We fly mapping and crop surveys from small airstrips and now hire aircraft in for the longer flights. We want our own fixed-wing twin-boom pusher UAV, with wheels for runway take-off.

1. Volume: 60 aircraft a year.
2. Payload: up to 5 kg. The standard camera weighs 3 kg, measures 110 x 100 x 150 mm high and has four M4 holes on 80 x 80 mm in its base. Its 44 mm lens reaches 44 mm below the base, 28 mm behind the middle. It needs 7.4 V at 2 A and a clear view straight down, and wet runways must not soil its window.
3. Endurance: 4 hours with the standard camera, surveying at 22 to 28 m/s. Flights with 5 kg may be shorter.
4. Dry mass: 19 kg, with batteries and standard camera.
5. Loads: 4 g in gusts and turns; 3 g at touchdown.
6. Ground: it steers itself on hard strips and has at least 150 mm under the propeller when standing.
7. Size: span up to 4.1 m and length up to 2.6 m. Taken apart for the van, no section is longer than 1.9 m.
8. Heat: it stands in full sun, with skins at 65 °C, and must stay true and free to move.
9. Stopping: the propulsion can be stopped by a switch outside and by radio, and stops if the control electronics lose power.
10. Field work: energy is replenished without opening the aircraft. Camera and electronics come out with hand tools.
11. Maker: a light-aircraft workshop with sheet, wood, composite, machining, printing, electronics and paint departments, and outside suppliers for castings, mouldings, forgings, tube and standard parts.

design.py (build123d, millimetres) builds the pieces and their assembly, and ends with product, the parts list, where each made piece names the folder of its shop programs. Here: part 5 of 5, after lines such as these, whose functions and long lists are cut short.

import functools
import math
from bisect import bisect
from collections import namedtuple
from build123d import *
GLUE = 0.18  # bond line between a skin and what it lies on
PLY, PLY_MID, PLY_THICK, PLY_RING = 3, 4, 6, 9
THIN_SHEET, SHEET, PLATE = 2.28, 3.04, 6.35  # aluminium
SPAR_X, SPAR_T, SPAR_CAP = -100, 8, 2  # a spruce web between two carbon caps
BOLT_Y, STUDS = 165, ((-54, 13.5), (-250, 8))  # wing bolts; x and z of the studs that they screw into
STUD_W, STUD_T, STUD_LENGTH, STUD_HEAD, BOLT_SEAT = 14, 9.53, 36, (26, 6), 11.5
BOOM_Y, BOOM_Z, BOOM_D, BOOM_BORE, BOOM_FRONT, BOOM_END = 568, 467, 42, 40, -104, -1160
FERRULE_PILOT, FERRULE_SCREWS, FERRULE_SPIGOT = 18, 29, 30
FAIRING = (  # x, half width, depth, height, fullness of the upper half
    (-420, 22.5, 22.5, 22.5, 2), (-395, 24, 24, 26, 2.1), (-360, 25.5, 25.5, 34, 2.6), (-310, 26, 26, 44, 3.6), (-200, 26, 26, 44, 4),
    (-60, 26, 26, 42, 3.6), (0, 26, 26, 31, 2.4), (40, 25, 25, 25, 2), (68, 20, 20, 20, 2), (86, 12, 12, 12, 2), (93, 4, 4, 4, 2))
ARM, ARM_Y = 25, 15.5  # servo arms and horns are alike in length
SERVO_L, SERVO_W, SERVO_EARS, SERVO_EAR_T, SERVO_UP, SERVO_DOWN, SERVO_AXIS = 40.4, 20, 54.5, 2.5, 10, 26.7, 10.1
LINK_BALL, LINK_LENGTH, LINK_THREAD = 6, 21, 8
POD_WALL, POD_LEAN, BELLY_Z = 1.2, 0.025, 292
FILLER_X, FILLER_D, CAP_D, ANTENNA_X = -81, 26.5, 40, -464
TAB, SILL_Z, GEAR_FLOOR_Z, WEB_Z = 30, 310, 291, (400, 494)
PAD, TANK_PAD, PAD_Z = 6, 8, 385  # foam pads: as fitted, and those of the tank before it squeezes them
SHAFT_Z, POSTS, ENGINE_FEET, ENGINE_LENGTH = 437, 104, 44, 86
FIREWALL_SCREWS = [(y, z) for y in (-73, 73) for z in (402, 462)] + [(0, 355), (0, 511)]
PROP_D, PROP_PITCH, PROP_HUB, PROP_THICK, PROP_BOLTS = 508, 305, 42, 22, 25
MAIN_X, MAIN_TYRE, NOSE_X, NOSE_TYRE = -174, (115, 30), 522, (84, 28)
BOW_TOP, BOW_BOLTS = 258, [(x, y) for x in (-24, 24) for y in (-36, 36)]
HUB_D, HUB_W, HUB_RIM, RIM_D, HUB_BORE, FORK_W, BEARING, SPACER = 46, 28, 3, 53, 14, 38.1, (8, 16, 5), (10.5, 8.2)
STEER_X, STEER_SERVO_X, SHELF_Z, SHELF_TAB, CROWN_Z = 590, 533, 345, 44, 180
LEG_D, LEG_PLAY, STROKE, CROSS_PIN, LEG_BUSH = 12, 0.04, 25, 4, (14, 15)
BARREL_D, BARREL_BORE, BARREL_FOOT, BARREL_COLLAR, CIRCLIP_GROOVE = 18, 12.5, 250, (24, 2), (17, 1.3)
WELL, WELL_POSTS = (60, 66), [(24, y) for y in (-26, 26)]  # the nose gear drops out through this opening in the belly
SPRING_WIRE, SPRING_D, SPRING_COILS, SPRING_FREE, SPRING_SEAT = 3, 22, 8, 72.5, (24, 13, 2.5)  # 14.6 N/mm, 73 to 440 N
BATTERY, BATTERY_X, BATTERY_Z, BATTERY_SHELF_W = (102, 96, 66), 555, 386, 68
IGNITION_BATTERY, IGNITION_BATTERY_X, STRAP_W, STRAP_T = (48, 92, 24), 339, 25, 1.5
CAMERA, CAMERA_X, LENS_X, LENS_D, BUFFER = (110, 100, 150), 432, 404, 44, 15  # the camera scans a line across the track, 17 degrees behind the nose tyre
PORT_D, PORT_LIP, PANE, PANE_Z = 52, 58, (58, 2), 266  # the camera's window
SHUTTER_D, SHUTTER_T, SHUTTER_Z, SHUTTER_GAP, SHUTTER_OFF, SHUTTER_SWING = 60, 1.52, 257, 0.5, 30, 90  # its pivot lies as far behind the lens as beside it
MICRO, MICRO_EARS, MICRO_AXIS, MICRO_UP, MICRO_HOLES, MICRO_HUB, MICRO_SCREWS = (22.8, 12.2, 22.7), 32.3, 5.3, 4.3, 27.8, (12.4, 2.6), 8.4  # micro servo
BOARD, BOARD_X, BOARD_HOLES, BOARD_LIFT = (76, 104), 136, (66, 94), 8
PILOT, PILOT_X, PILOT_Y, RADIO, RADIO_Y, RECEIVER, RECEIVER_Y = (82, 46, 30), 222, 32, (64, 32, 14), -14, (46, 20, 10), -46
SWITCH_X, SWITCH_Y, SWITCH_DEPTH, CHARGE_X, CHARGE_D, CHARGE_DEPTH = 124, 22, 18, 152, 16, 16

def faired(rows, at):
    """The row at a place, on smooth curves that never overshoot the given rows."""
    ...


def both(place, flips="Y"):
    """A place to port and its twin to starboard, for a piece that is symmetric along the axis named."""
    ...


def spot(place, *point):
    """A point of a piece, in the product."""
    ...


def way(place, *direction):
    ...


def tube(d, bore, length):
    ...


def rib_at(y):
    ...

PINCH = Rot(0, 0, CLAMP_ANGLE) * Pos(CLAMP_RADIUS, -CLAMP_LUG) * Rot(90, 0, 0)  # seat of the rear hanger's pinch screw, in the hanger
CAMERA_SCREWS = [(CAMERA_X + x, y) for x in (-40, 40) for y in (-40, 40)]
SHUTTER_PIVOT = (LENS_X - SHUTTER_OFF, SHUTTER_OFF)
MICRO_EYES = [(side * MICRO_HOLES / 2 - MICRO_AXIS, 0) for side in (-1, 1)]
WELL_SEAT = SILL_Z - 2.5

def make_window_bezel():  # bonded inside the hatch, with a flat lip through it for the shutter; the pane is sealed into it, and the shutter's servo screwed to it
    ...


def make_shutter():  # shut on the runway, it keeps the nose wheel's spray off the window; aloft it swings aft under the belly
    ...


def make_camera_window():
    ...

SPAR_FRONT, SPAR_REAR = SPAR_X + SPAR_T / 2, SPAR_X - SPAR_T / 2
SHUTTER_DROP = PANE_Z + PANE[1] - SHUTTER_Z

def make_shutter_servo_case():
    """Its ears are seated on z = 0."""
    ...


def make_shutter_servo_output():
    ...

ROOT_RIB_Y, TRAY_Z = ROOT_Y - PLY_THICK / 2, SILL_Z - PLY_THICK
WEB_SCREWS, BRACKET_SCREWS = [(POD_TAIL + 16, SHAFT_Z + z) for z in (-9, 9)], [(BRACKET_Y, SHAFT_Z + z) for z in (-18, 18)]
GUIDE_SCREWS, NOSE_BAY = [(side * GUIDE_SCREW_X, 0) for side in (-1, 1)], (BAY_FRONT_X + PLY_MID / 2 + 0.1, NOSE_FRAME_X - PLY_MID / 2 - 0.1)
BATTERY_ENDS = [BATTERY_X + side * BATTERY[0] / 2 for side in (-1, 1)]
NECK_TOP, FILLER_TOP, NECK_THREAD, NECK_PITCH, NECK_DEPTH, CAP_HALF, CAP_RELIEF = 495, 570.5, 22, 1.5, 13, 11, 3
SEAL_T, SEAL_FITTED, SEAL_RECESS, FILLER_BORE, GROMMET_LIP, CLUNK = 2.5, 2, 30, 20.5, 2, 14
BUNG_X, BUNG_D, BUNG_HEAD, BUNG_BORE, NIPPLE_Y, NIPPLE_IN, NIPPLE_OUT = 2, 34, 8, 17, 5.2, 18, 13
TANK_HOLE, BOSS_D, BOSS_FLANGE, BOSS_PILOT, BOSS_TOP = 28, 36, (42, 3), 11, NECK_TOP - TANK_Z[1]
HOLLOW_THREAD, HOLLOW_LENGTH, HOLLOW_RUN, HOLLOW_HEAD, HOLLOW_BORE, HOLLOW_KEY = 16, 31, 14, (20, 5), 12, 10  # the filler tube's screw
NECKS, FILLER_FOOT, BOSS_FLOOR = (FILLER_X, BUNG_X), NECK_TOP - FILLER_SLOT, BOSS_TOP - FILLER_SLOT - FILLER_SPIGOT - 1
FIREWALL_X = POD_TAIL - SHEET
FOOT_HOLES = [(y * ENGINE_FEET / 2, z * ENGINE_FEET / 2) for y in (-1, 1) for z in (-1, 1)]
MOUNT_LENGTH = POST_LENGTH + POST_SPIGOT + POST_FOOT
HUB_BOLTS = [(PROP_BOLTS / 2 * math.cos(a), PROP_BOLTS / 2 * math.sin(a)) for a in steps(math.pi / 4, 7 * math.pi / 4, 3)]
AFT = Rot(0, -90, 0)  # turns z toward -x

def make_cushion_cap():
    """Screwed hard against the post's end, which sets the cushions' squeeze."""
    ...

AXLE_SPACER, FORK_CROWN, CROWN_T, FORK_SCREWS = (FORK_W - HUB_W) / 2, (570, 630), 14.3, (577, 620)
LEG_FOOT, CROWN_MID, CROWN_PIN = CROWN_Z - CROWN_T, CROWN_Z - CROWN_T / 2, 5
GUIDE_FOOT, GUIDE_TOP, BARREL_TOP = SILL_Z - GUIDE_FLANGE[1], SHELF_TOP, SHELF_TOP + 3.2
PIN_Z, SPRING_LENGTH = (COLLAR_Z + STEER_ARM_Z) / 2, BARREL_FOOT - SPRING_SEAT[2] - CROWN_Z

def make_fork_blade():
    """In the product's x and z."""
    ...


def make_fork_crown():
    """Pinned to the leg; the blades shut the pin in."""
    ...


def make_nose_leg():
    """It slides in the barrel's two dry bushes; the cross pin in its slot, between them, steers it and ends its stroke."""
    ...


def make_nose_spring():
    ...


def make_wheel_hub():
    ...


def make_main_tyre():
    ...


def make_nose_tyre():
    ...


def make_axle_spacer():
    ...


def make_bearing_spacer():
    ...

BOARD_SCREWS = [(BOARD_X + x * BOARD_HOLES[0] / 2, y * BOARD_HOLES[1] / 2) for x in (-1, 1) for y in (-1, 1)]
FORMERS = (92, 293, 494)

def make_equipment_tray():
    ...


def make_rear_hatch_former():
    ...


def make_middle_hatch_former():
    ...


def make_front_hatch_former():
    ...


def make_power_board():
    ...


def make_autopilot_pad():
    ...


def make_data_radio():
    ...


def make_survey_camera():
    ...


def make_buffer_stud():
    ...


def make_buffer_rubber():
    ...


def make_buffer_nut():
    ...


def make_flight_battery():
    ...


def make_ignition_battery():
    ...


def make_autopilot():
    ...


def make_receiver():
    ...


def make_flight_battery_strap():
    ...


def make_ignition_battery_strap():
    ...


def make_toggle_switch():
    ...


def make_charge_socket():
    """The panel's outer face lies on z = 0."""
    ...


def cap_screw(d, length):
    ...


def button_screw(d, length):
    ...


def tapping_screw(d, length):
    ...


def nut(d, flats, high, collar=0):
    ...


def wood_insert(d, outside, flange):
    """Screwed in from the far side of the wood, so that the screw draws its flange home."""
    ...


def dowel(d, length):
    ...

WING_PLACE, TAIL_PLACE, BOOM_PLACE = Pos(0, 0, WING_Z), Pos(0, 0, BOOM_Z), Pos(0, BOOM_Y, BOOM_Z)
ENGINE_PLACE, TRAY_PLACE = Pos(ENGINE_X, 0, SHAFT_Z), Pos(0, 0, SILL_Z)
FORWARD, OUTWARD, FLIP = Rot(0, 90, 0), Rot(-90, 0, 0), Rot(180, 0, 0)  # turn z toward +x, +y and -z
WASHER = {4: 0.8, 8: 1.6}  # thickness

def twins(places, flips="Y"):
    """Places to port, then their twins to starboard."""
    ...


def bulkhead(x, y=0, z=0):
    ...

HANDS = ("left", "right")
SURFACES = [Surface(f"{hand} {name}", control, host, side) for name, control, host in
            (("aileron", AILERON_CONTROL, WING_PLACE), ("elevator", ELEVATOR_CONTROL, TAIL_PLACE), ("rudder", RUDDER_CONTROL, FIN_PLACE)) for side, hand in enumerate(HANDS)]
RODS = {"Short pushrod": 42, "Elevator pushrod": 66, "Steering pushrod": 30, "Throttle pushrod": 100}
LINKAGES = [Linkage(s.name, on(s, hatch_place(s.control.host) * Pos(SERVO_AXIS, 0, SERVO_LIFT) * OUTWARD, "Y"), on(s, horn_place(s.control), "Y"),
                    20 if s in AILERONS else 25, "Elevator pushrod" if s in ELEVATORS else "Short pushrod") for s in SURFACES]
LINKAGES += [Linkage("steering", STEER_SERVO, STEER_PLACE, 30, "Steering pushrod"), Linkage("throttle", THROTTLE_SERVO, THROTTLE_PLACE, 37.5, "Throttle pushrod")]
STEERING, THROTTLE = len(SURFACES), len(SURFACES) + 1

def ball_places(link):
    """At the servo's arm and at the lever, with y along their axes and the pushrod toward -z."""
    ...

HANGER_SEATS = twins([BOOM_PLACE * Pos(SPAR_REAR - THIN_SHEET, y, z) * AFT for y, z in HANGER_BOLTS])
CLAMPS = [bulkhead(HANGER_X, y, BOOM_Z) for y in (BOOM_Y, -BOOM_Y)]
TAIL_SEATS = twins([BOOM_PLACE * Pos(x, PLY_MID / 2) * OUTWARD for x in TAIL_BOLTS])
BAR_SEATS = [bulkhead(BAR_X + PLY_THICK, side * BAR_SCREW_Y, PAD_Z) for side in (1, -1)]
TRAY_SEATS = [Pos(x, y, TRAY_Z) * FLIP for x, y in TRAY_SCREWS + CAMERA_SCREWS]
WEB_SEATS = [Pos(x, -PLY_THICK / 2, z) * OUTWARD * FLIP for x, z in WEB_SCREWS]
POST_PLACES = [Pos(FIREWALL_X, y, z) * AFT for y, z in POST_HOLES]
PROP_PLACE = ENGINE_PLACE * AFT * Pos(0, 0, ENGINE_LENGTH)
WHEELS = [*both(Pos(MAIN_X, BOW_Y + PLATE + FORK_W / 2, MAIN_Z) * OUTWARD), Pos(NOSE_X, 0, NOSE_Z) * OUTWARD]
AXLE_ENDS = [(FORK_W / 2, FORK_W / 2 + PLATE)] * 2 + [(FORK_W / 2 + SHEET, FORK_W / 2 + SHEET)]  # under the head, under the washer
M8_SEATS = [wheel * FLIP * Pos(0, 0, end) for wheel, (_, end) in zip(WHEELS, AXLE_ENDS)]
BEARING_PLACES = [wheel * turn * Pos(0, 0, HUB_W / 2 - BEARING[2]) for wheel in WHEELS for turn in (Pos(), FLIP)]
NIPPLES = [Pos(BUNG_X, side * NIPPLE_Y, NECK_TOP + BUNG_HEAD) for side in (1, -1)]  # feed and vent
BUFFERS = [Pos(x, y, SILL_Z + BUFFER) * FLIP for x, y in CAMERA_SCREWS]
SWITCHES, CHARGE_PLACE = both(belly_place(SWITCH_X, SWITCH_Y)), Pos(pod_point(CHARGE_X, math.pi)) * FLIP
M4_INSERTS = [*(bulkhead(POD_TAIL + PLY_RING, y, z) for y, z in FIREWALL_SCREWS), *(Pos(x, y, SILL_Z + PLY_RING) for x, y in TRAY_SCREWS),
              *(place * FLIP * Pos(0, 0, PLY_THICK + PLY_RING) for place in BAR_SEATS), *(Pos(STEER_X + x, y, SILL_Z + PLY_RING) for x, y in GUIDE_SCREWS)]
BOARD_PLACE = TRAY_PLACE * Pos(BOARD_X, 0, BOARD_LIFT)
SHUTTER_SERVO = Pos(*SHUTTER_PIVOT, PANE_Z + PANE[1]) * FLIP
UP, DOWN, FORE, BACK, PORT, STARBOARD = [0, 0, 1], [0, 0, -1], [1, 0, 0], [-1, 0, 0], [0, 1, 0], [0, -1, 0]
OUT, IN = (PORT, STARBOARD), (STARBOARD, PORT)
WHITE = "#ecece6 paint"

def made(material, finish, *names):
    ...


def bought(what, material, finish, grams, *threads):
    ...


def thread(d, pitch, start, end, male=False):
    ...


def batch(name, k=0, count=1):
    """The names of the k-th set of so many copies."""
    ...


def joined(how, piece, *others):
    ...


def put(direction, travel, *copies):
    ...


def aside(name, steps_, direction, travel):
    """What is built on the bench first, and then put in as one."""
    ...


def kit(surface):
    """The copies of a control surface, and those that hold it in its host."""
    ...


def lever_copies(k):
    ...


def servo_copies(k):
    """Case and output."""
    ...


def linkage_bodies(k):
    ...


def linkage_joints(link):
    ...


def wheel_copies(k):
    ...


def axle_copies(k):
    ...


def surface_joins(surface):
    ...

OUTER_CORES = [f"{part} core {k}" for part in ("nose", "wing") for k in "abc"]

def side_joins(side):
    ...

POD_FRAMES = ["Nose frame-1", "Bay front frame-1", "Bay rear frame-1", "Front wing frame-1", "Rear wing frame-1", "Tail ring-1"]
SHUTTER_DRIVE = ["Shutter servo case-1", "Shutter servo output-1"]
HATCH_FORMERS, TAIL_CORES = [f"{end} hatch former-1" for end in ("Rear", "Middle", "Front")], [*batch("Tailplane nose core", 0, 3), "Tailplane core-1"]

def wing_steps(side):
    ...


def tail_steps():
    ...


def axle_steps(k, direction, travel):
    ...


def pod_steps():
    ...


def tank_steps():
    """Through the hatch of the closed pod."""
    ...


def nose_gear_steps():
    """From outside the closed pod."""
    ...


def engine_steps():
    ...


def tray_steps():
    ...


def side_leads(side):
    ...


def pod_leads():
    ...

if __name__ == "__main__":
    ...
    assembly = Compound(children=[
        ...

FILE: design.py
        Pos(STEER_X, 0, LEG_FOOT) * make_nose_leg(),  # Nose leg-1
        Pos(STEER_X, 0, CROWN_Z) * make_nose_spring(),  # Nose spring-1
        Pos(STEER_X, 0, CROWN_Z + SPRING_LENGTH) * tube(*SPRING_SEAT),  # Spring seat-1
        Pos() * make_fork_crown(),  # Fork crown-1
        Pos(STEER_X, -18, CROWN_MID) * OUTWARD * dowel(CROWN_PIN, 36),  # Crown pin-1
        *[rib_at(side * (FORK_W + SHEET) / 2) * make_fork_blade() for side in (1, -1)],  # Fork blade
        *[place * make_wheel_hub() for place in WHEELS],  # Wheel hub
        *[place * make_main_tyre() for place in WHEELS[:2]],  # Main tyre
        WHEELS[2] * make_nose_tyre(),  # Nose tyre-1
        *[place * tube(10.6, BEARING[0], BEARING[2]) for place in BEARING_PLACES],  # Bearing inner ring
        *[place * tube(BEARING[1], 10.8, BEARING[2]) for place in BEARING_PLACES],  # Bearing outer ring
        *[place * Pos(0, 0, BEARING[2] - HUB_W / 2) * make_bearing_spacer() for place in WHEELS],  # Bearing spacer
        *[place * Pos(0, 0, BEARING[2]) * make_axle_spacer() for place in BEARING_PLACES],  # Axle spacer
        *[place * Pos(0, 0, head) * cap_screw(8, 60) for place, (head, _) in zip(WHEELS, AXLE_ENDS)],  # Axle
        Pos(0, 0, TRAY_Z + PLY_THICK / 2) * make_equipment_tray(),  # Equipment tray-1
        bulkhead(FORMERS[0]) * make_rear_hatch_former(),  # Rear hatch former-1
        bulkhead(FORMERS[1]) * make_middle_hatch_former(),  # Middle hatch former-1
        bulkhead(FORMERS[2]) * make_front_hatch_former(),  # Front hatch former-1
        BOARD_PLACE * make_power_board(),  # Power board-1
        *[TRAY_PLACE * Pos(x, y) * tube(6, 3.2, BOARD_LIFT) for x, y in BOARD_SCREWS],  # Board spacer
        *[place * make_toggle_switch() for place in SWITCHES],  # Toggle switch
        *[place * Pos(0, 0, GLUE) * nut(6, 10, 3) for place in SWITCHES],  # Switch nut
        CHARGE_PLACE * make_charge_socket(),  # Charge socket-1
        CHARGE_PLACE * Pos(0, 0, 0.05) * nut(CHARGE_D, 19, 3),  # Charge socket nut-1
        Pos() * make_window_bezel(),  # Window bezel-1
        Pos(LENS_X, 0, PANE_Z + PANE[1] / 2) * make_camera_window(),  # Camera window-1
        SHUTTER_SERVO * make_shutter_servo_case(),  # Shutter servo case-1
        SHUTTER_SERVO * make_shutter_servo_output(),  # Shutter servo output-1
        *[SHUTTER_SERVO * Pos(x, y, -SERVO_EAR_T) * FLIP * tapping_screw(2.2, 6.5) for x, y in MICRO_EYES],  # Shutter servo screw
        Pos(*SHUTTER_PIVOT, SHUTTER_Z - SHUTTER_T / 2) * make_shutter(),  # Shutter-1
        *[SHUTTER_SERVO * Pos(side * MICRO_SCREWS / 2, 0, SHUTTER_DROP + SHUTTER_T) * cap_screw(2, 4) for side in (-1, 1)],  # Shutter screw
        TRAY_PLACE * Pos(PILOT_X, PILOT_Y, PAD / 2) * make_autopilot_pad(),  # Autopilot pad-1
        TRAY_PLACE * Pos(PILOT_X, PILOT_Y, PAD) * make_autopilot(),  # Autopilot-1
        TRAY_PLACE * Pos(PILOT_X, RADIO_Y) * make_data_radio(),  # Data radio-1
        TRAY_PLACE * Pos(PILOT_X, RECEIVER_Y) * make_receiver(),  # Receiver-1
        TRAY_PLACE * Pos(CAMERA_X, 0, BUFFER) * make_survey_camera(),  # Survey camera-1
        *[place * make_buffer_stud() for place in BUFFERS],  # Buffer stud
        *[place * make_buffer_rubber() for place in BUFFERS],  # Buffer rubber
        *[place * make_buffer_nut() for place in BUFFERS],  # Buffer nut
        TRAY_PLACE * Pos(IGNITION_BATTERY_X, 0) * make_ignition_battery(),  # Ignition battery-1
        TRAY_PLACE * Pos(IGNITION_BATTERY_X, 0) * make_ignition_battery_strap(),  # Ignition battery strap-1
        Pos(BATTERY_X, 0, BATTERY_Z) * make_flight_battery(),  # Flight battery-1
        Pos(BATTERY_X, 0, BATTERY_Z) * make_flight_battery_strap(),  # Flight battery strap-1
        *[place * cap_screw(5, 16) for place in twins([WING_PLACE * Pos(x, BOLT_Y, z + BOLT_SEAT) for x, z in STUDS])],  # Wing bolt

        *[place * button_screw(4, 16) for place in HANGER_SEATS],  # Hanger screw
        *[place * PINCH * cap_screw(4, 20) for place in CLAMPS],  # Pinch screw
        *[place * cap_screw(4, 16) for place in twins([bulkhead(SPAR_FRONT + PLATE, BOOM_Y + v * FERRULE_SCREWS / 2, BOOM_Z) for v in (-1, 1)])],  # Ferrule screw
        *[place * button_screw(3, 8) for place in both(BOOM_PLACE * Pos(SPAR_FRONT + PLATE / 2, 0, -faired(FAIRING, SPAR_X)[1]) * FLIP)],  # Fairing screw
        *[place * Pos(0, 0, WASHER[4]) * button_screw(4, 14) for place in TAIL_SEATS],  # Tail screw
        *[Pos(FIREWALL_X, y, z) * AFT * button_screw(4, 14) for y, z in FIREWALL_SCREWS],  # Firewall screw
        *[Pos(FIREWALL_X, y, z) * AFT * button_screw(4, 10) for y, z in BRACKET_SCREWS],  # Bracket screw
        *[place * Pos(0, 0, WASHER[4]) * button_screw(4, 16) for place in WEB_SEATS],  # Web screw
        *[place * end * cap_screw(5, 12) for end in (Pos(0, 0, -SHEET) * FLIP, Pos(0, 0, MOUNT_LENGTH)) for place in POST_PLACES],  # Post screw with thread lock
        *[place * Pos(0, 0, MOUNT_LENGTH) * FLIP * make_cushion_cap() for place in POST_PLACES],  # Cushion cap
        *[ENGINE_PLACE * Pos(SHEET, y, z) * FORWARD * cap_screw(5, 12) for y, z in FOOT_HOLES],  # Engine screw with thread lock
        *[PROP_PLACE * Pos(x, y, PROP_THICK + SHEET) * cap_screw(5, 35) for x, y in HUB_BOLTS],  # Propeller screw
        *[Pos(MAIN_X + x, y, BOW_TOP - PLATE) * FLIP * button_screw(6, 50) for x, y in BOW_BOLTS],  # Bow screw
        *[Pos(STEER_X + x, y, GUIDE_FOOT) * FLIP * button_screw(4, 16) for x, y in GUIDE_SCREWS],  # Sleeve screw
        *[Pos(STEER_X + x, y, WELL_SEAT) * FLIP * tapping_screw(2.9, 9.5) for x, y in WELL_POSTS],  # Cover screw
        *[place * Pos(0, 0, WASHER[4]) * button_screw(4, 18) for place in BAR_SEATS],  # Bar screw
        *[place * button_screw(4, 10) for place in twins([Pos(x, FORK_W / 2 + SHEET, CROWN_MID) * OUTWARD for x in FORK_SCREWS])],  # Fork screw with thread lock
        *[place * Pos(0, 0, WASHER[4]) * button_screw(4, 18) for place in TRAY_SEATS[:4]],  # Tray screw
        *[place * Pos(0, 0, WASHER[4]) * button_screw(4, 10) for place in TRAY_SEATS[4:]],  # Camera screw
        *[TRAY_PLACE * Pos(x, y, BOARD_LIFT + 1.6) * cap_screw(3, 20) for x, y in BOARD_SCREWS],  # Board screw
        *[Pos(x, y, TRAY_Z) * FLIP * nut(3, 5.5, 2.4, 1.6) for x, y in BOARD_SCREWS],  # M3 nut
        *[place * tube(9, 4.3, WASHER[4]) for place in TAIL_SEATS + TRAY_SEATS + WEB_SEATS + BAR_SEATS],  # M4 washer
        *[place * tube(16, 8.4, WASHER[8]) for place in M8_SEATS],  # M8 washer
        *[place * Pos(0, 0, WASHER[8]) * nut(8, 13, 6.8, 2.4) for place in M8_SEATS],  # M8 nut
        *[place * wood_insert(4, 8, 10) for place in M4_INSERTS],  # M4 wood insert
        *[Pos(MAIN_X + x, y, GEAR_FLOOR_Z + PLY_RING) * wood_insert(6, 12, 15) for x, y in BOW_BOLTS],  # M6 wood insert
    ])

    ENGINE = "two-cylinder two-stroke petrol motor, 55 cc, 4.2 kW at 7600 rpm, with carburettor and silencers"
    SERVO = "digital servo 40 x 20, metal gears, 7.4 V, 2 N m, with 25 mm aluminium arm"
    STEERING_SERVO = "digital brushless servo 40 x 20, steel gears, 7.4 V, 4.5 N m, with 25 mm servo-saver arm that gives at 4 N m"
    SHUTTER_UNIT = "digital micro servo 23 x 12, metal gears, 7.4 V, 0.3 N m, with aluminium hub"
    MOUNT = "rubber buffer mount 15 x 15 M4, stud 10 mm and tapped hole"
    CHARGE = "sealed panel socket M12, T-coded, 4 poles of 12 A, female, with cap and M16 nut"
    LINK = "ball link M3, nylon, with brass ball"
    SPIGOT_THREAD, ARM_THREAD = thread(NECK_THREAD, NECK_PITCH, (0, 0, -CAP_RELIEF), (0, 0, -CAP_HALF), True), thread(3, 0.5, (ARM, 0, ARM_Y + SHEET / 2), (ARM, 0, ARM_Y - SHEET / 2))
    WHEEL_NAMES = ("left wheel", "right wheel", "nose wheel")
    sweep = lambda share, *names: {f"{link.name} servo": share * link.swing * sign for name, sign in names for link in LINKAGES if link.name == name}
    CONTROLS = (("left aileron", 1), ("right aileron", 1), ("left elevator", 1), ("right elevator", -1), ("left rudder", 1), ("right rudder", 1), ("steering", -1))

    product = {
        "name": "Twin-boom pusher UAV",
        "yearly": 60,
        "pieces": {
            **made("ASA", WHITE, "Left pod shell", "Right pod shell", "Belly pan", "Belly hatch", "Left upper wing skin", "Left lower wing skin", "Right upper wing skin",
                   "Right lower wing skin", "Upper tailplane skin", "Lower tailplane skin", "Left inner fin skin", "Left outer fin skin", "Right inner fin skin",
                   "Right outer fin skin", "Aileron skin a", "Aileron skin b", "Outer aileron skin a", "Outer aileron skin b", "Elevator skin", "Rudder skin a", "Rudder skin b", "Left winglet", "Right winglet",
                   "Boom fairing", "Boom nose", "Left tailplane tip", "Right tailplane tip", "Servo hatch", "Nose gear cover"),
            **made("ASA", "white plastic", "Spine strip", "Belly strip", "Front wing socket", "Rear wing socket", *(f"{hand} {kind} servo frame" for hand in ("Left", "Right") for kind in ("aileron", "elevator", "rudder"))),
            **made("ASA", "black plastic", "Inner aileron hinge", "Middle aileron hinge", "Outer aileron hinge", "Elevator hinge", "Outer elevator hinge", "Lower rudder hinge", "Upper rudder hinge", "Window bezel"),
            **made("plywood", "plywood", "Nose frame", "Bay front frame", "Bay rear frame", "Front wing frame", "Rear wing frame", "Tail ring", "Pod root rib", "Bay sill",
                   "Nose gear shelf", "Battery shelf", "Gear floor", "Gear beam", "Engine web", "Equipment tray", "Rear hatch former", "Middle hatch former", "Front hatch former",
                   "Nose gear floor", "Tank frame", "Tank bar", "Side web", "Wing root rib", "Boom rib",
                   "Sleeve plug", "Tailplane end rib", "Battery cleat", "Fin keel", "Fin lower rib", "Aileron horn rib", "Elevator horn rib", "Rudder horn rib"),
            **made("plywood", WHITE, "Bay inner rib", "Bay outer rib", "Tailplane centre rib", "Fin foot rib", "Fin root rib", "Fin top rib", "Aileron inner rib", "Aileron outer rib",
                   "Elevator rib", "Rudder foot rib", "Rudder top rib", "Aileron spar", "Elevator spar", "Rudder spar"),
            **made("spruce", "spruce", "Wing spar", "Tailplane spar", "Fin spar", "Sleeve packer"),
            **made("ash", "ash", "Gear bearer"),
            **made("aluminium 6061-T6", "aluminium", "Front hanger", "Rear hanger", "Hanger plate", "Wing stud", "Boom ferrule", "Hinge tongue", "Aileron horn", "Elevator horn", "Rudder horn", "Firewall",
                   "Web bracket", "Engine plate", "Engine post", "Cushion cap", "Tailplane pin", "Propeller plate", "Nose gear sleeve", "Steering arm", "Axle spacer", "Bearing spacer"),
            **made("aluminium 6061-T6", WHITE, "Nose cap", "Shutter"),
            **made("aluminium 7075-T6", "black paint", "Gear bow"),
            **made("aluminium 6061-T6", "black paint", "Fork blade", "Fork crown"),
            **made("phosphor bronze", "bronze", "Steering barrel"),
            **made("stainless steel 420", "stainless steel", "Nose leg"),
            **made("spring steel", "blackened steel", "Nose spring"),
            **made("PA6", "black plastic", "Wheel hub"),
            **made("foam", "dark grey foam", "Tank pad", "Tank collar", "Autopilot pad"),
            **made("foam", "white foam", "Inner nose core", "Inner wing core", *(f"{hand} {name}" for hand in ("Left", "Right") for name in OUTER_CORES),
                   "Tailplane nose core", "Tailplane core", "Fin core", "Fin root core", "Fin foot core", "Boom bay core", "Boom tail core", "Upper sleeve strip", "Lower sleeve strip"),  # rigid closed-cell foam
            **made("FR4", "green", "Power board"),
            **made("HDPE", "white plastic", "Fuel tank"),
            "Filler boss": {**made("HDPE", "white plastic", "Filler boss")["Filler boss"], "threads": [thread(HOLLOW_THREAD, NECK_PITCH, (0, 0, BOSS_FLOOR), (0, 0, -BOSS_PILOT))]},
            "Bung boss": {**made("HDPE", "white plastic", "Bung boss")["Bung boss"],
                          "threads": [thread(NECK_THREAD, NECK_PITCH, (0, 0, BOSS_TOP - SEAL_FITTED), (0, 0, BOSS_TOP - SEAL_FITTED - NECK_DEPTH))]},
            "Filler screw": {**made("aluminium 6061-T6", "aluminium", "Filler screw")["Filler screw"],
                             "threads": [thread(HOLLOW_THREAD, NECK_PITCH, (0, 0, HOLLOW_RUN - HOLLOW_LENGTH), (0, 0, -HOLLOW_LENGTH), True)]},
            "Filler cap": {**made("acetal (POM)", "black plastic", "Filler cap")["Filler cap"], "threads": [SPIGOT_THREAD]},
            "Filler tube": {**made("aluminium 6061-T6", "aluminium", "Filler tube")["Filler tube"],
                            "threads": [thread(NECK_THREAD, NECK_PITCH, (0, 0, FILLER_TOP - FILLER_FOOT), (0, 0, FILLER_TOP - FILLER_FOOT - NECK_DEPTH))]},
            "Tank bung": {**made("aluminium 6061-T6", "aluminium", "Tank bung")["Tank bung"], "threads": [SPIGOT_THREAD]},
            "Boom": bought("carbon fibre tube 42 x 40, roll-wrapped, 1056 long", "carbon fibre", "black plastic", 211),
            "Boom doubler": bought("carbon fibre tube 39.8 x 37.8, roll-wrapped, 100 long", "carbon fibre", "black plastic", 19),
            **{f"{edge} spar cap": bought("pultruded carbon fibre strip 8 x 2, 1634 long", "carbon fibre", "black plastic", 41) for edge in ("Upper", "Lower")},
            "Wing joiner": bought("carbon fibre wing tube 36 x 33, 1200 long", "carbon fibre", "black plastic", 302),
            "Wing sleeve": bought("carbon fibre sleeve for a 36 mm wing tube, braided at 45 degrees, 470 long", "carbon fibre", "black plastic", 76),
            "Pod sleeve": bought("carbon fibre sleeve for a 36 mm wing tube, braided at 45 degrees, 280 long", "carbon fibre", "black plastic", 46),
            **{f"{at} {half}": bought(f"{kind}, 10 poles of 5 A, keyed {half}", "brass", "chrome", 9)
               for at, kind in (("Root", "blind-mate connector, 12 mm with a flat, insert floating 0.5 mm"), ("Boom", "push-pull connector, 12 mm")) for half in ("socket", "plug")},
            **{name: {**bought(f"semi-tubular pan head rivet 2 x {length}, stainless steel", "stainless steel", "stainless steel", grams), "set": True}
               for name, length, grams in (("Hinge pin", 15, 0.45), ("Middle hinge pin", 23, 0.65))},
            "Pitot probe": bought("pitot-static tube 6 mm", "aluminium", "aluminium", 12),
            "Satellite antenna": bought("GNSS receiver with antenna, 40 mm dome, 5 V 0.1 A", "ABS", "black plastic", 30),
            "Filler seal": bought("flat sealing ring 28 x 21 x 2.5, rubber NBR", "rubber NBR", "black rubber", 1),
            "Filler collar": bought("flat sealing ring 38 x 25 x 2, rubber NBR", "rubber NBR", "black rubber", 2),
            "Fuel nipple": bought("fuel nipple M6 for 3 mm hose, barbed at both ends", "brass", "brass", 4, thread(6, 1, (0, 0, 0), (0, 0, -8), True)),
            "Fuel clunk": bought("fuel tank clunk with sintered filter, for 3 mm hose", "brass", "brass", 13),
            "Grommet": bought("slit silicone grommet for a 12 mm hole, 5 mm bore, 3 mm panel", "silicone", "black rubber", 1),
            "Spark lead grommet": bought("slit silicone grommet for a 24 mm hole, 5 mm bore, 3 mm panel", "silicone", "black rubber", 4),
            "Engine cushion": bought("stepped anti-vibration bush 19 x 12.5 x 10.5, neck 15, silicone of 40 Shore A", "silicone", "black rubber", 2),
            "Engine case": bought(ENGINE, "aluminium", "aluminium", 1600, *(thread(5, 0.8, (0, y, z), (-12, y, z)) for y, z in FOOT_HOLES)),
            "Engine crank": bought(ENGINE, "steel", "aluminium", 170, *(thread(5, 0.8, (x, y, ENGINE_LENGTH), (x, y, ENGINE_LENGTH - 13)) for x, y in HUB_BOLTS)),
            "Engine throttle": bought(ENGINE, "steel", "zinc steel", 10, thread(3, 0.5, (ARM, 0, SHEET / 2), (ARM, 0, -SHEET / 2))),
            "Ignition unit": bought("capacitor-discharge ignition for a twin, 4.8 to 8.4 V 0.8 A", "aluminium", "aluminium", 160),
            "Propeller": bought("wooden pusher propeller 20 x 12 inch", "beech", "#c0843c paint", 125),  # stained and varnished
            "Servo case": bought(SERVO, "PA6", "black plastic", 54),
            "Servo output": bought(SERVO, "aluminium", "aluminium", 6, ARM_THREAD),
            "Steering servo case": bought(STEERING_SERVO, "aluminium", "black paint", 72),
            "Steering servo output": bought(STEERING_SERVO, "aluminium", "aluminium", 12, ARM_THREAD),
            "Shutter servo case": bought(SHUTTER_UNIT, "PA6", "black plastic", 16),
            "Shutter servo output": bought(SHUTTER_UNIT, "aluminium", "aluminium", 1.5,
                                           *(thread(2, 0.4, (side * MICRO_SCREWS / 2, 0, SHUTTER_DROP), (side * MICRO_SCREWS / 2, 0, SHUTTER_DROP - MICRO_HUB[1])) for side in (-1, 1))),
            "Leg bush": bought("wrapped composite bush 12 x 14 x 15", "mild steel strip with sintered bronze and PTFE lining", "tin-plated steel", 4.59),
            "Circlip": {**bought("shaft circlip DIN 471 18 x 1.2, groove 17 x 1.3", "spring steel", "blackened steel", 1.1), "flexible": True},
            "Buffer stud": bought(MOUNT, "zinc steel", "zinc steel", 2.9, thread(4, 0.7, (0, 0, 0), (0, 0, -10), True)),
            "Buffer rubber": {**bought(MOUNT, "rubber, 55 shore a", "black rubber", 2.4), "flexible": True},
            "Buffer nut": bought(MOUNT, "zinc steel", "zinc steel", 2.3, thread(4, 0.7, (0, 0, BUFFER), (0, 0, BUFFER - 4))),
            "Camera window": bought("optical window 58 x 2, fused silica, anti-reflection coated", "glass", "clear", 12),
            "Charge socket": bought(CHARGE, "brass", "chrome", 16, thread(CHARGE_D, 1.5, (0, 0, -POD_WALL), (0, 0, 10), True)),
            "Charge socket nut": bought(CHARGE, "brass", "chrome", 3, thread(CHARGE_D, 1.5, (0, 0, 0), (0, 0, 3))),
            "Link socket": bought(LINK, "PA6", "black plastic", 1, thread(3, 0.5, (0, 0, -LINK_LENGTH), (0, 0, LINK_THREAD + 2 - LINK_LENGTH))),
            "Link ball": bought(LINK, "brass", "brass", 1.5),
            **{f"Bearing {ring} ring": bought("BEARING 688-2RS", "bearing steel 100Cr6", "steel", grams) for ring, grams in (("inner", 1.3), ("outer", 2.7))},
            "Main tyre": bought("foam-filled rubber tyre 115 x 30", "rubber", "black rubber", 105),
            "Nose tyre": bought("foam-filled rubber tyre 84 x 28", "rubber", "black rubber", 48),
            "Autopilot": bought("autopilot with inertial, pressure and airspeed sensors, 9 servo outputs and a relay output, 5 V 0.5 A", "ABS", "dark grey plastic", 75),
            "Data radio": bought("telemetry radio 900 MHz with aerial, 5 V 0.3 A", "ABS", "black plastic", 45),
            "Receiver": bought("radio control receiver 2.4 GHz, 5 V 0.05 A", "ABS", "black plastic", 12),
            "Survey camera": bought("hyperspectral survey camera, 7.4 V 2 A", "aluminium", "dark grey paint", 3000,
                                    *(thread(4, 0.7, (x - CAMERA_X, y, 0), (x - CAMERA_X, y, 12)) for x, y in CAMERA_SCREWS)),
            "Flight battery": bought("lithium-ion battery pack 7.4 V 42 Ah, with protection board and thermistor", "PVC", "blue plastic", 1400),
            "Ignition battery": bought("lithium-ion battery pack 7.4 V 5 Ah, with protection board and thermistor", "PVC", "blue plastic", 220),
            "Flight battery strap": {**bought("hook-and-loop strap 25 x 450", "fabric", "black fabric", 14), "flexible": True},
            "Ignition battery strap": {**bought("hook-and-loop strap 25 x 250", "fabric", "black fabric", 8), "flexible": True},
            "Toggle switch": bought("sealed locking toggle switch, on-off, M6 bush, 5 A", "PA6", "chrome", 4, thread(6, 0.75, (0, 0, -1.2), (0, 0, 5), True)),
            "Board spacer": bought("aluminium round spacer M3 x 8, plain, outside 6", "aluminium", "aluminium", 0.4),
            "M4 wood insert": bought("flanged screw-in insert for plywood, M4 x 10, steel", "mild steel", "zinc steel", 2.4, thread(4, 0.7, (0, 0, -8.8), (0, 0, 1.2)), thread(8, -2.5, (0, 0, 0), (0, 0, -8.8), True)),
            "M6 wood insert": bought("flanged screw-in insert for plywood, M6 x 10, steel", "mild steel", "zinc steel", 5.5, thread(6, 1, (0, 0, -8.8), (0, 0, 1.2)), thread(12, -3, (0, 0, 0), (0, 0, -8.8), True)),
            **{name: {"bought": f"ROD M3x{length}"} for name, length in RODS.items()},
            # Machine screws that have neither a lock nut nor liquid thread lock are ordered with a nylon locking patch
            # The switch nuts are the fine-pitch ones that come with the switches
            **{name: {"bought": size} for name, size in {
                "Filler ring": "ORING 18.5x2", "Shutter screw": "ISO4762 M2x4", "Cross pin": "ISO2338 4x24", "Hatch screw": "TAPPING 2.2x6.5", "Shutter servo screw": "TAPPING 2.2x6.5",
                "Servo screw": "TAPPING 2.9x9.5", "Link screw": "ISO7380 M3x10",
                "Axle": "ISO4762 M8x60", "Wing bolt": "ISO4762 M5x16", "Hanger screw": "ISO7380 M4x16",
                "Pinch screw": "ISO4762 M4x20", "Cover screw": "TAPPING 2.9x9.5", "Bar screw": "ISO7380 M4x18", "Spring seat": "ISO7089 M12",
                "Ferrule screw": "ISO4762 M4x16", "Fairing screw": "ISO7380 M3x8", "Tail screw": "ISO7380 M4x14", "Firewall screw": "ISO7380 M4x14",
                "Post screw with thread lock": "ISO4762 M5x12", "Engine screw with thread lock": "ISO4762 M5x12", "Propeller screw": "ISO4762 M5x35", "Bow screw": "ISO7380 M6x50", "Sleeve screw": "ISO7380 M4x16", "Web screw": "ISO7380 M4x16", "Bracket screw": "ISO7380 M4x10",
                "Fork screw with thread lock": "ISO7380 M4x10", "Crown pin": "ISO2338 5x36", "Tray screw": "ISO7380 M4x18", "Camera screw": "ISO7380 M4x10", "Board screw": "ISO4762 M3x20", "M3 nut": "ISO10511 M3", "Lock nut": "ISO4035 M3", "Switch nut": "ISO4035 M6x0.75",
                "M4 washer": "ISO7089 M4", "M8 washer": "ISO7089 M8", "M8 nut": "ISO7040 M8"}.items()},
        },
        "bodies": {
            "airframe": ["Gear floor-1"],  # the engine rocks a little on its cushions, and the gear bow springs
            "propeller": ["Engine crank-1", "Propeller-1", "Propeller plate-1", *batch("Propeller screw", 0, 4)],
            **{s.name: [*kit(s).skins, *kit(s).ribs, *kit(s).blocks, *kit(s).pins, kit(s).horn, *lever_copies(k)] for k, s in enumerate(SURFACES)},
            "steering": ["Steering barrel-1", "Steering arm-1", "Cross pin-1", "Nose spring-1", "Spring seat-1", "Circlip-1", *batch("Leg bush", 0, 2), *lever_copies(STEERING)],
            "shutter": [SHUTTER_DRIVE[1], "Shutter-1", *batch("Shutter screw", 0, 2)],
            "throttle": ["Engine throttle-1", *lever_copies(THROTTLE)],
            **{name: copies for k in range(len(LINKAGES)) for name, copies in linkage_bodies(k).items()},
            "nose leg": ["Nose leg-1", "Fork crown-1", "Crown pin-1", *batch("Fork blade", 0, 2), *batch("Fork screw with thread lock", 0, 4), *axle_copies(2)],
            **{name: wheel_copies(k) for k, name in enumerate(WHEEL_NAMES)},
        },
        "joins": [
            *(join for surface in SURFACES for join in surface_joins(surface)), *side_joins(0), *side_joins(1),
            *joined("glue", "Left pod shell-1", "Right pod shell-1"), *joined("glue", "Belly pan-1", *POD_FRAMES[1:5]), *joined("glue", "Belly strip-1", "Belly pan-1", "Bay sill-1", "Nose gear floor-1"),
            *joined("glue", "Gear floor-1", *POD_FRAMES[2:5], "Tank frame-1", *batch("Gear bearer", 0, 2)), *joined("glue", "Bay sill-1", *POD_FRAMES[1:3]),
            *(join for deck in ("Nose gear floor-1", "Nose gear shelf-1", "Battery shelf-1") for join in joined("glue", deck, *POD_FRAMES[:2])),
            *joined("weld", "Fuel tank-1", "Filler boss-1", "Bung boss-1"), *joined("glue", "Battery shelf-1", *batch("Battery cleat", 0, 2)),
            ["Fuel clunk-1", "Fuel tank-1", "rests"],  # the clunk slides about on its hose
            ["Rear wing frame-1", "Tank pad-1", "glue"], ["Tank bar-1", "Tank pad-2", "glue"], ["Tank frame-1", "Tank collar-1", "glue"], ["Front wing frame-1", "Tank collar-2", "glue"],
            *joined("glue", "Pitot probe-1", "Nose cap-1", "Nose frame-1"), *joined("glue", "Window bezel-1", "Belly hatch-1", "Camera window-1"),
            *(join for copy in ("Tailplane spar-1", *TAIL_CORES) for join in joined("glue", copy, "Upper tailplane skin-1", "Lower tailplane skin-1")),
            *joined("glue", "Tailplane spar-1", *TAIL_CORES), ["Upper tailplane skin-1", "Lower tailplane skin-1", "glue"],
            *joined("glue", "Equipment tray-1", *HATCH_FORMERS, "Autopilot pad-1"), *joined("glue", "Belly hatch-1", *HATCH_FORMERS),
            *joined("glue", "Equipment tray-1", "Data radio-1", "Receiver-1"), ["Autopilot pad-1", "Autopilot-1", "glue"],  # hook-and-loop tape, so that they come off
            *joined("tie", "Flight battery strap-1", "Battery shelf-1", "Flight battery-1"),  # both straps close on themselves
            *joined("tie", "Ignition battery strap-1", "Equipment tray-1", "Ignition battery-1"),
            *joined("press", "Cross pin-1", "Steering barrel-1", "Steering arm-1"), *joined("press", "Crown pin-1", "Fork crown-1", "Nose leg-1"),
            *joined("press", "Steering barrel-1", *batch("Leg bush", 0, 2)),
            *(join for hub, rubber, *rings in map(wheel_copies, range(3)) for join in [[hub, rubber, "glue"], *joined("press", hub, *rings)]),
        ],
        "joints": [
            {"name": "propeller", "type": "hinge", "on": "airframe", "moves": "propeller", "at": spot(PROP_PLACE, 0, 0, 0), "axis": FORE},
            *(joint for link in LINKAGES for joint in linkage_joints(link)),
            {"name": "shutter", "type": "hinge", "on": "airframe", "moves": "shutter", "at": spot(SHUTTER_SERVO, 0, 0, 0), "axis": DOWN, "range": [0, SHUTTER_SWING]},
            {"name": "nose stroke", "type": "slide", "on": "steering", "moves": "nose leg", "at": [STEER_X, 0, BARREL_FOOT], "axis": UP, "range": [0, STROKE]},
            *({"name": name, "type": "hinge", "on": "nose leg" if k == 2 else "airframe", "moves": name, "at": spot(WHEELS[k], 0, 0, 0), "axis": PORT} for k, name in enumerate(WHEEL_NAMES)),
        ],
        # The pushrods end in ball links; each linkage is flat, so that they work as pins
        "loops": [{"between": [f"{link.name} pushrod", link.name], "at": spot(ball_places(link)[1], 0, 0, 0), "axis": way(link.case, 0, 0, 1)} for link in LINKAGES],
        "stops": [{"joint": "nose stroke", "at": end, "between": ["Nose leg-1", "Cross pin-1"]} for end in (0, STROKE)],
        "springs": [{"copy": "Nose spring-1", "from": ["nose leg", [STEER_X, 0, CROWN_Z]], "to": ["steering", [STEER_X, 0, CROWN_Z + SPRING_LENGTH]]}],
        "drives": [{"joint": "propeller", "by": ["Engine case-1", "Engine crank-1"], "rated": 5.2, "peak": 5.6, "speed": 7600 * 6},
                   {"joint": "shutter", "by": SHUTTER_DRIVE, "rated": 0.1, "peak": 0.3, "speed": 600},
                   *({"joint": f"{link.name} servo", "by": servo_copies(k), **({"rated": 1.6, "peak": 4} if k == STEERING else {"rated": 0.7, "peak": 2}), "speed": 375}
                     for k, link in enumerate(LINKAGES))],
        "tools": [{"on": "Equipment tray-1", "at": [CAMERA_X, 0, SILL_Z], "payload_kg": 5}],  # the camera that is drawn is 3 kg of this
        "balances": True,  # it flies; parked it stands on its wheels, and with the tray taken out it needs a trestle under the tail
        "rolls": {"along": FORE, "wheels": [[name, wheel_copies(k)[1]] for k, name in enumerate(WHEEL_NAMES)]},
        # Servo rail, 7.4 V, 23 A with every servo stalled, 30 A fuse: flight battery, transistors on the power board, loads. The transistors conduct unless the master switch
        #   is closed, which is its OFF position: a broken wire or a lost plug leaves the power on. Each load has a fuse of its own, so that a fault takes out nothing else: the
        #   camera (2 A, fuse 3 A), seven servos (2 A each at stall, 0.3 A in flight, fuse 3 A), the steering servo (4.5 A, fuse 5 A) and the shutter's servo (0.8 A, fuse 2 A).
        #   No two sockets of the board take the same plug, and each has its name beside it.
        #   The servos have their own drivers and take the autopilot's pulses through the board: ailerons by the wing root plugs, elevators and rudders
        #   by the root and boom plugs, each on three poles of its own, steering, throttle and shutter directly.
        # Logic rail, 5 V, 2 A: converter on the power board, behind its own 2 A fuse. It feeds the autopilot, and through it the radio, the receiver and the satellite antenna.
        #   The pitot probe reaches the autopilot by two hoses.
        # Ignition rail, 7.4 V, 0.8 A, 3 A fuse: ignition battery, outside stop switch, relay on the power board (open without power), ignition unit,
        #   which has the Hall sensor and both spark plugs. The autopilot's relay output holds the relay shut.
        # Charging: the socket on the hatch reaches the flight battery through an 8 A fuse and the ignition battery through its 3 A fuse, with both switches off.
        # Fuel: the feed hose runs from the clunk through the bung to the carburettor; the vent hose loops over the tank and ends under the belly, so that it spills in no attitude.
        # Each servo and the ignition unit has a plug in its own lead, and a loop long enough to take it out
        "cables": [*side_leads(0), *side_leads(1), *pod_leads()],
        "order": [  # leads and hoses are laid in before the skins are closed over them
            *pod_steps(), *tank_steps(), *nose_gear_steps(), *engine_steps(), put(STARBOARD, 20, "Link screw-16"), put(DOWN, 30, "Gear bow-1"), put(DOWN, 60, *batch("Bow screw", 0, 4)),
            *axle_steps(0, PORT, 40), *axle_steps(1, STARBOARD, 40), *axle_steps(2, DOWN, 90),
            {"put": ["Flight battery-1"], "turn": {"at": [BATTERY_ENDS[1], 0, BATTERY_Z], "axis": PORT, "angle": 2.5}, "path": [[-130, 0, 5.7], [0, 0, -226]]},
            {"put": ["Flight battery strap-1"], "in_place": "threaded"},
            {"group": "tray", "steps": tray_steps()}, {"put": ["@tray"], "path": [[0, 0, -160], [-60, 0, 0], [0, 0, -45]]},
            put(DOWN, 60, *batch("M4 washer", 1, 4)), put(DOWN, 70, *batch("Tray screw", 0, 4)), put(PORT, 760, "Wing joiner-1"),
            *(step for side in (0, 1) for step in aside(f"{HANDS[side]} wing", wing_steps(side), OUT[side], 480)), put(UP, 40, *batch("Wing bolt", 0, 4)),
            *aside("tail", tail_steps(), BACK, 350), put(FORE, 30, *batch("Ferrule screw", 0, 4), *batch("Boom plug", 0, 2)), put(way(CLAMPS[0] * PINCH, 0, 0, 1), 40, *batch("Pinch screw", 0, 2)),
            {"put": batch("Boom nose", 0, 2), "path": [[0, 0, -5], [240, 0, 0]]}, put(DOWN, 20, *batch("Fairing screw", 0, 2)),
            put(BACK, 40, "Propeller-1"), put(BACK, 20, "Propeller plate-1"), put(BACK, 50, *batch("Propeller screw", 0, 4)),
        ],
        "show": [
            {"move": {"propeller": 540, **sweep(1, *CONTROLS), **sweep(-1, ("throttle", 1))}, "seconds": 1.2},
            {"move": {"propeller": 1440, "shutter": SHUTTER_SWING, **sweep(-1, *CONTROLS)}, "seconds": 1.5},
            {"move": {"propeller": 2340, "shutter": 0, "nose stroke": STROKE * 0.6, **sweep(0, *CONTROLS), **sweep(1, ("throttle", 1))}, "seconds": 1},
            {"move": {"propeller": 5400, "nose stroke": 0, "roll": 1500, **sweep(0.6, *CONTROLS[2:4])}, "seconds": 2.3, "steady": True},
        ],
        "carries": [{"on": ["Equipment tray-1"], "newtons": 50}],
        "spec": {"grams": 19000, "volts": 7.4, "run_hours": 4, "hot": {"Engine case-1": 160, "Engine crank-1": 70},
                 # From the filler tube to the feed nipple; the carburettor's pump draws it up the pick-up hose and on, and the vent lets air in
                 "flows": [{"of": "petrol", "bar": 0, "in": [FILLER_X, 0, FILLER_TOP - NECK_DEPTH], "out": spot(NIPPLES[0], 0, 0, NIPPLE_OUT - 1), "bore": 2}]},
    }
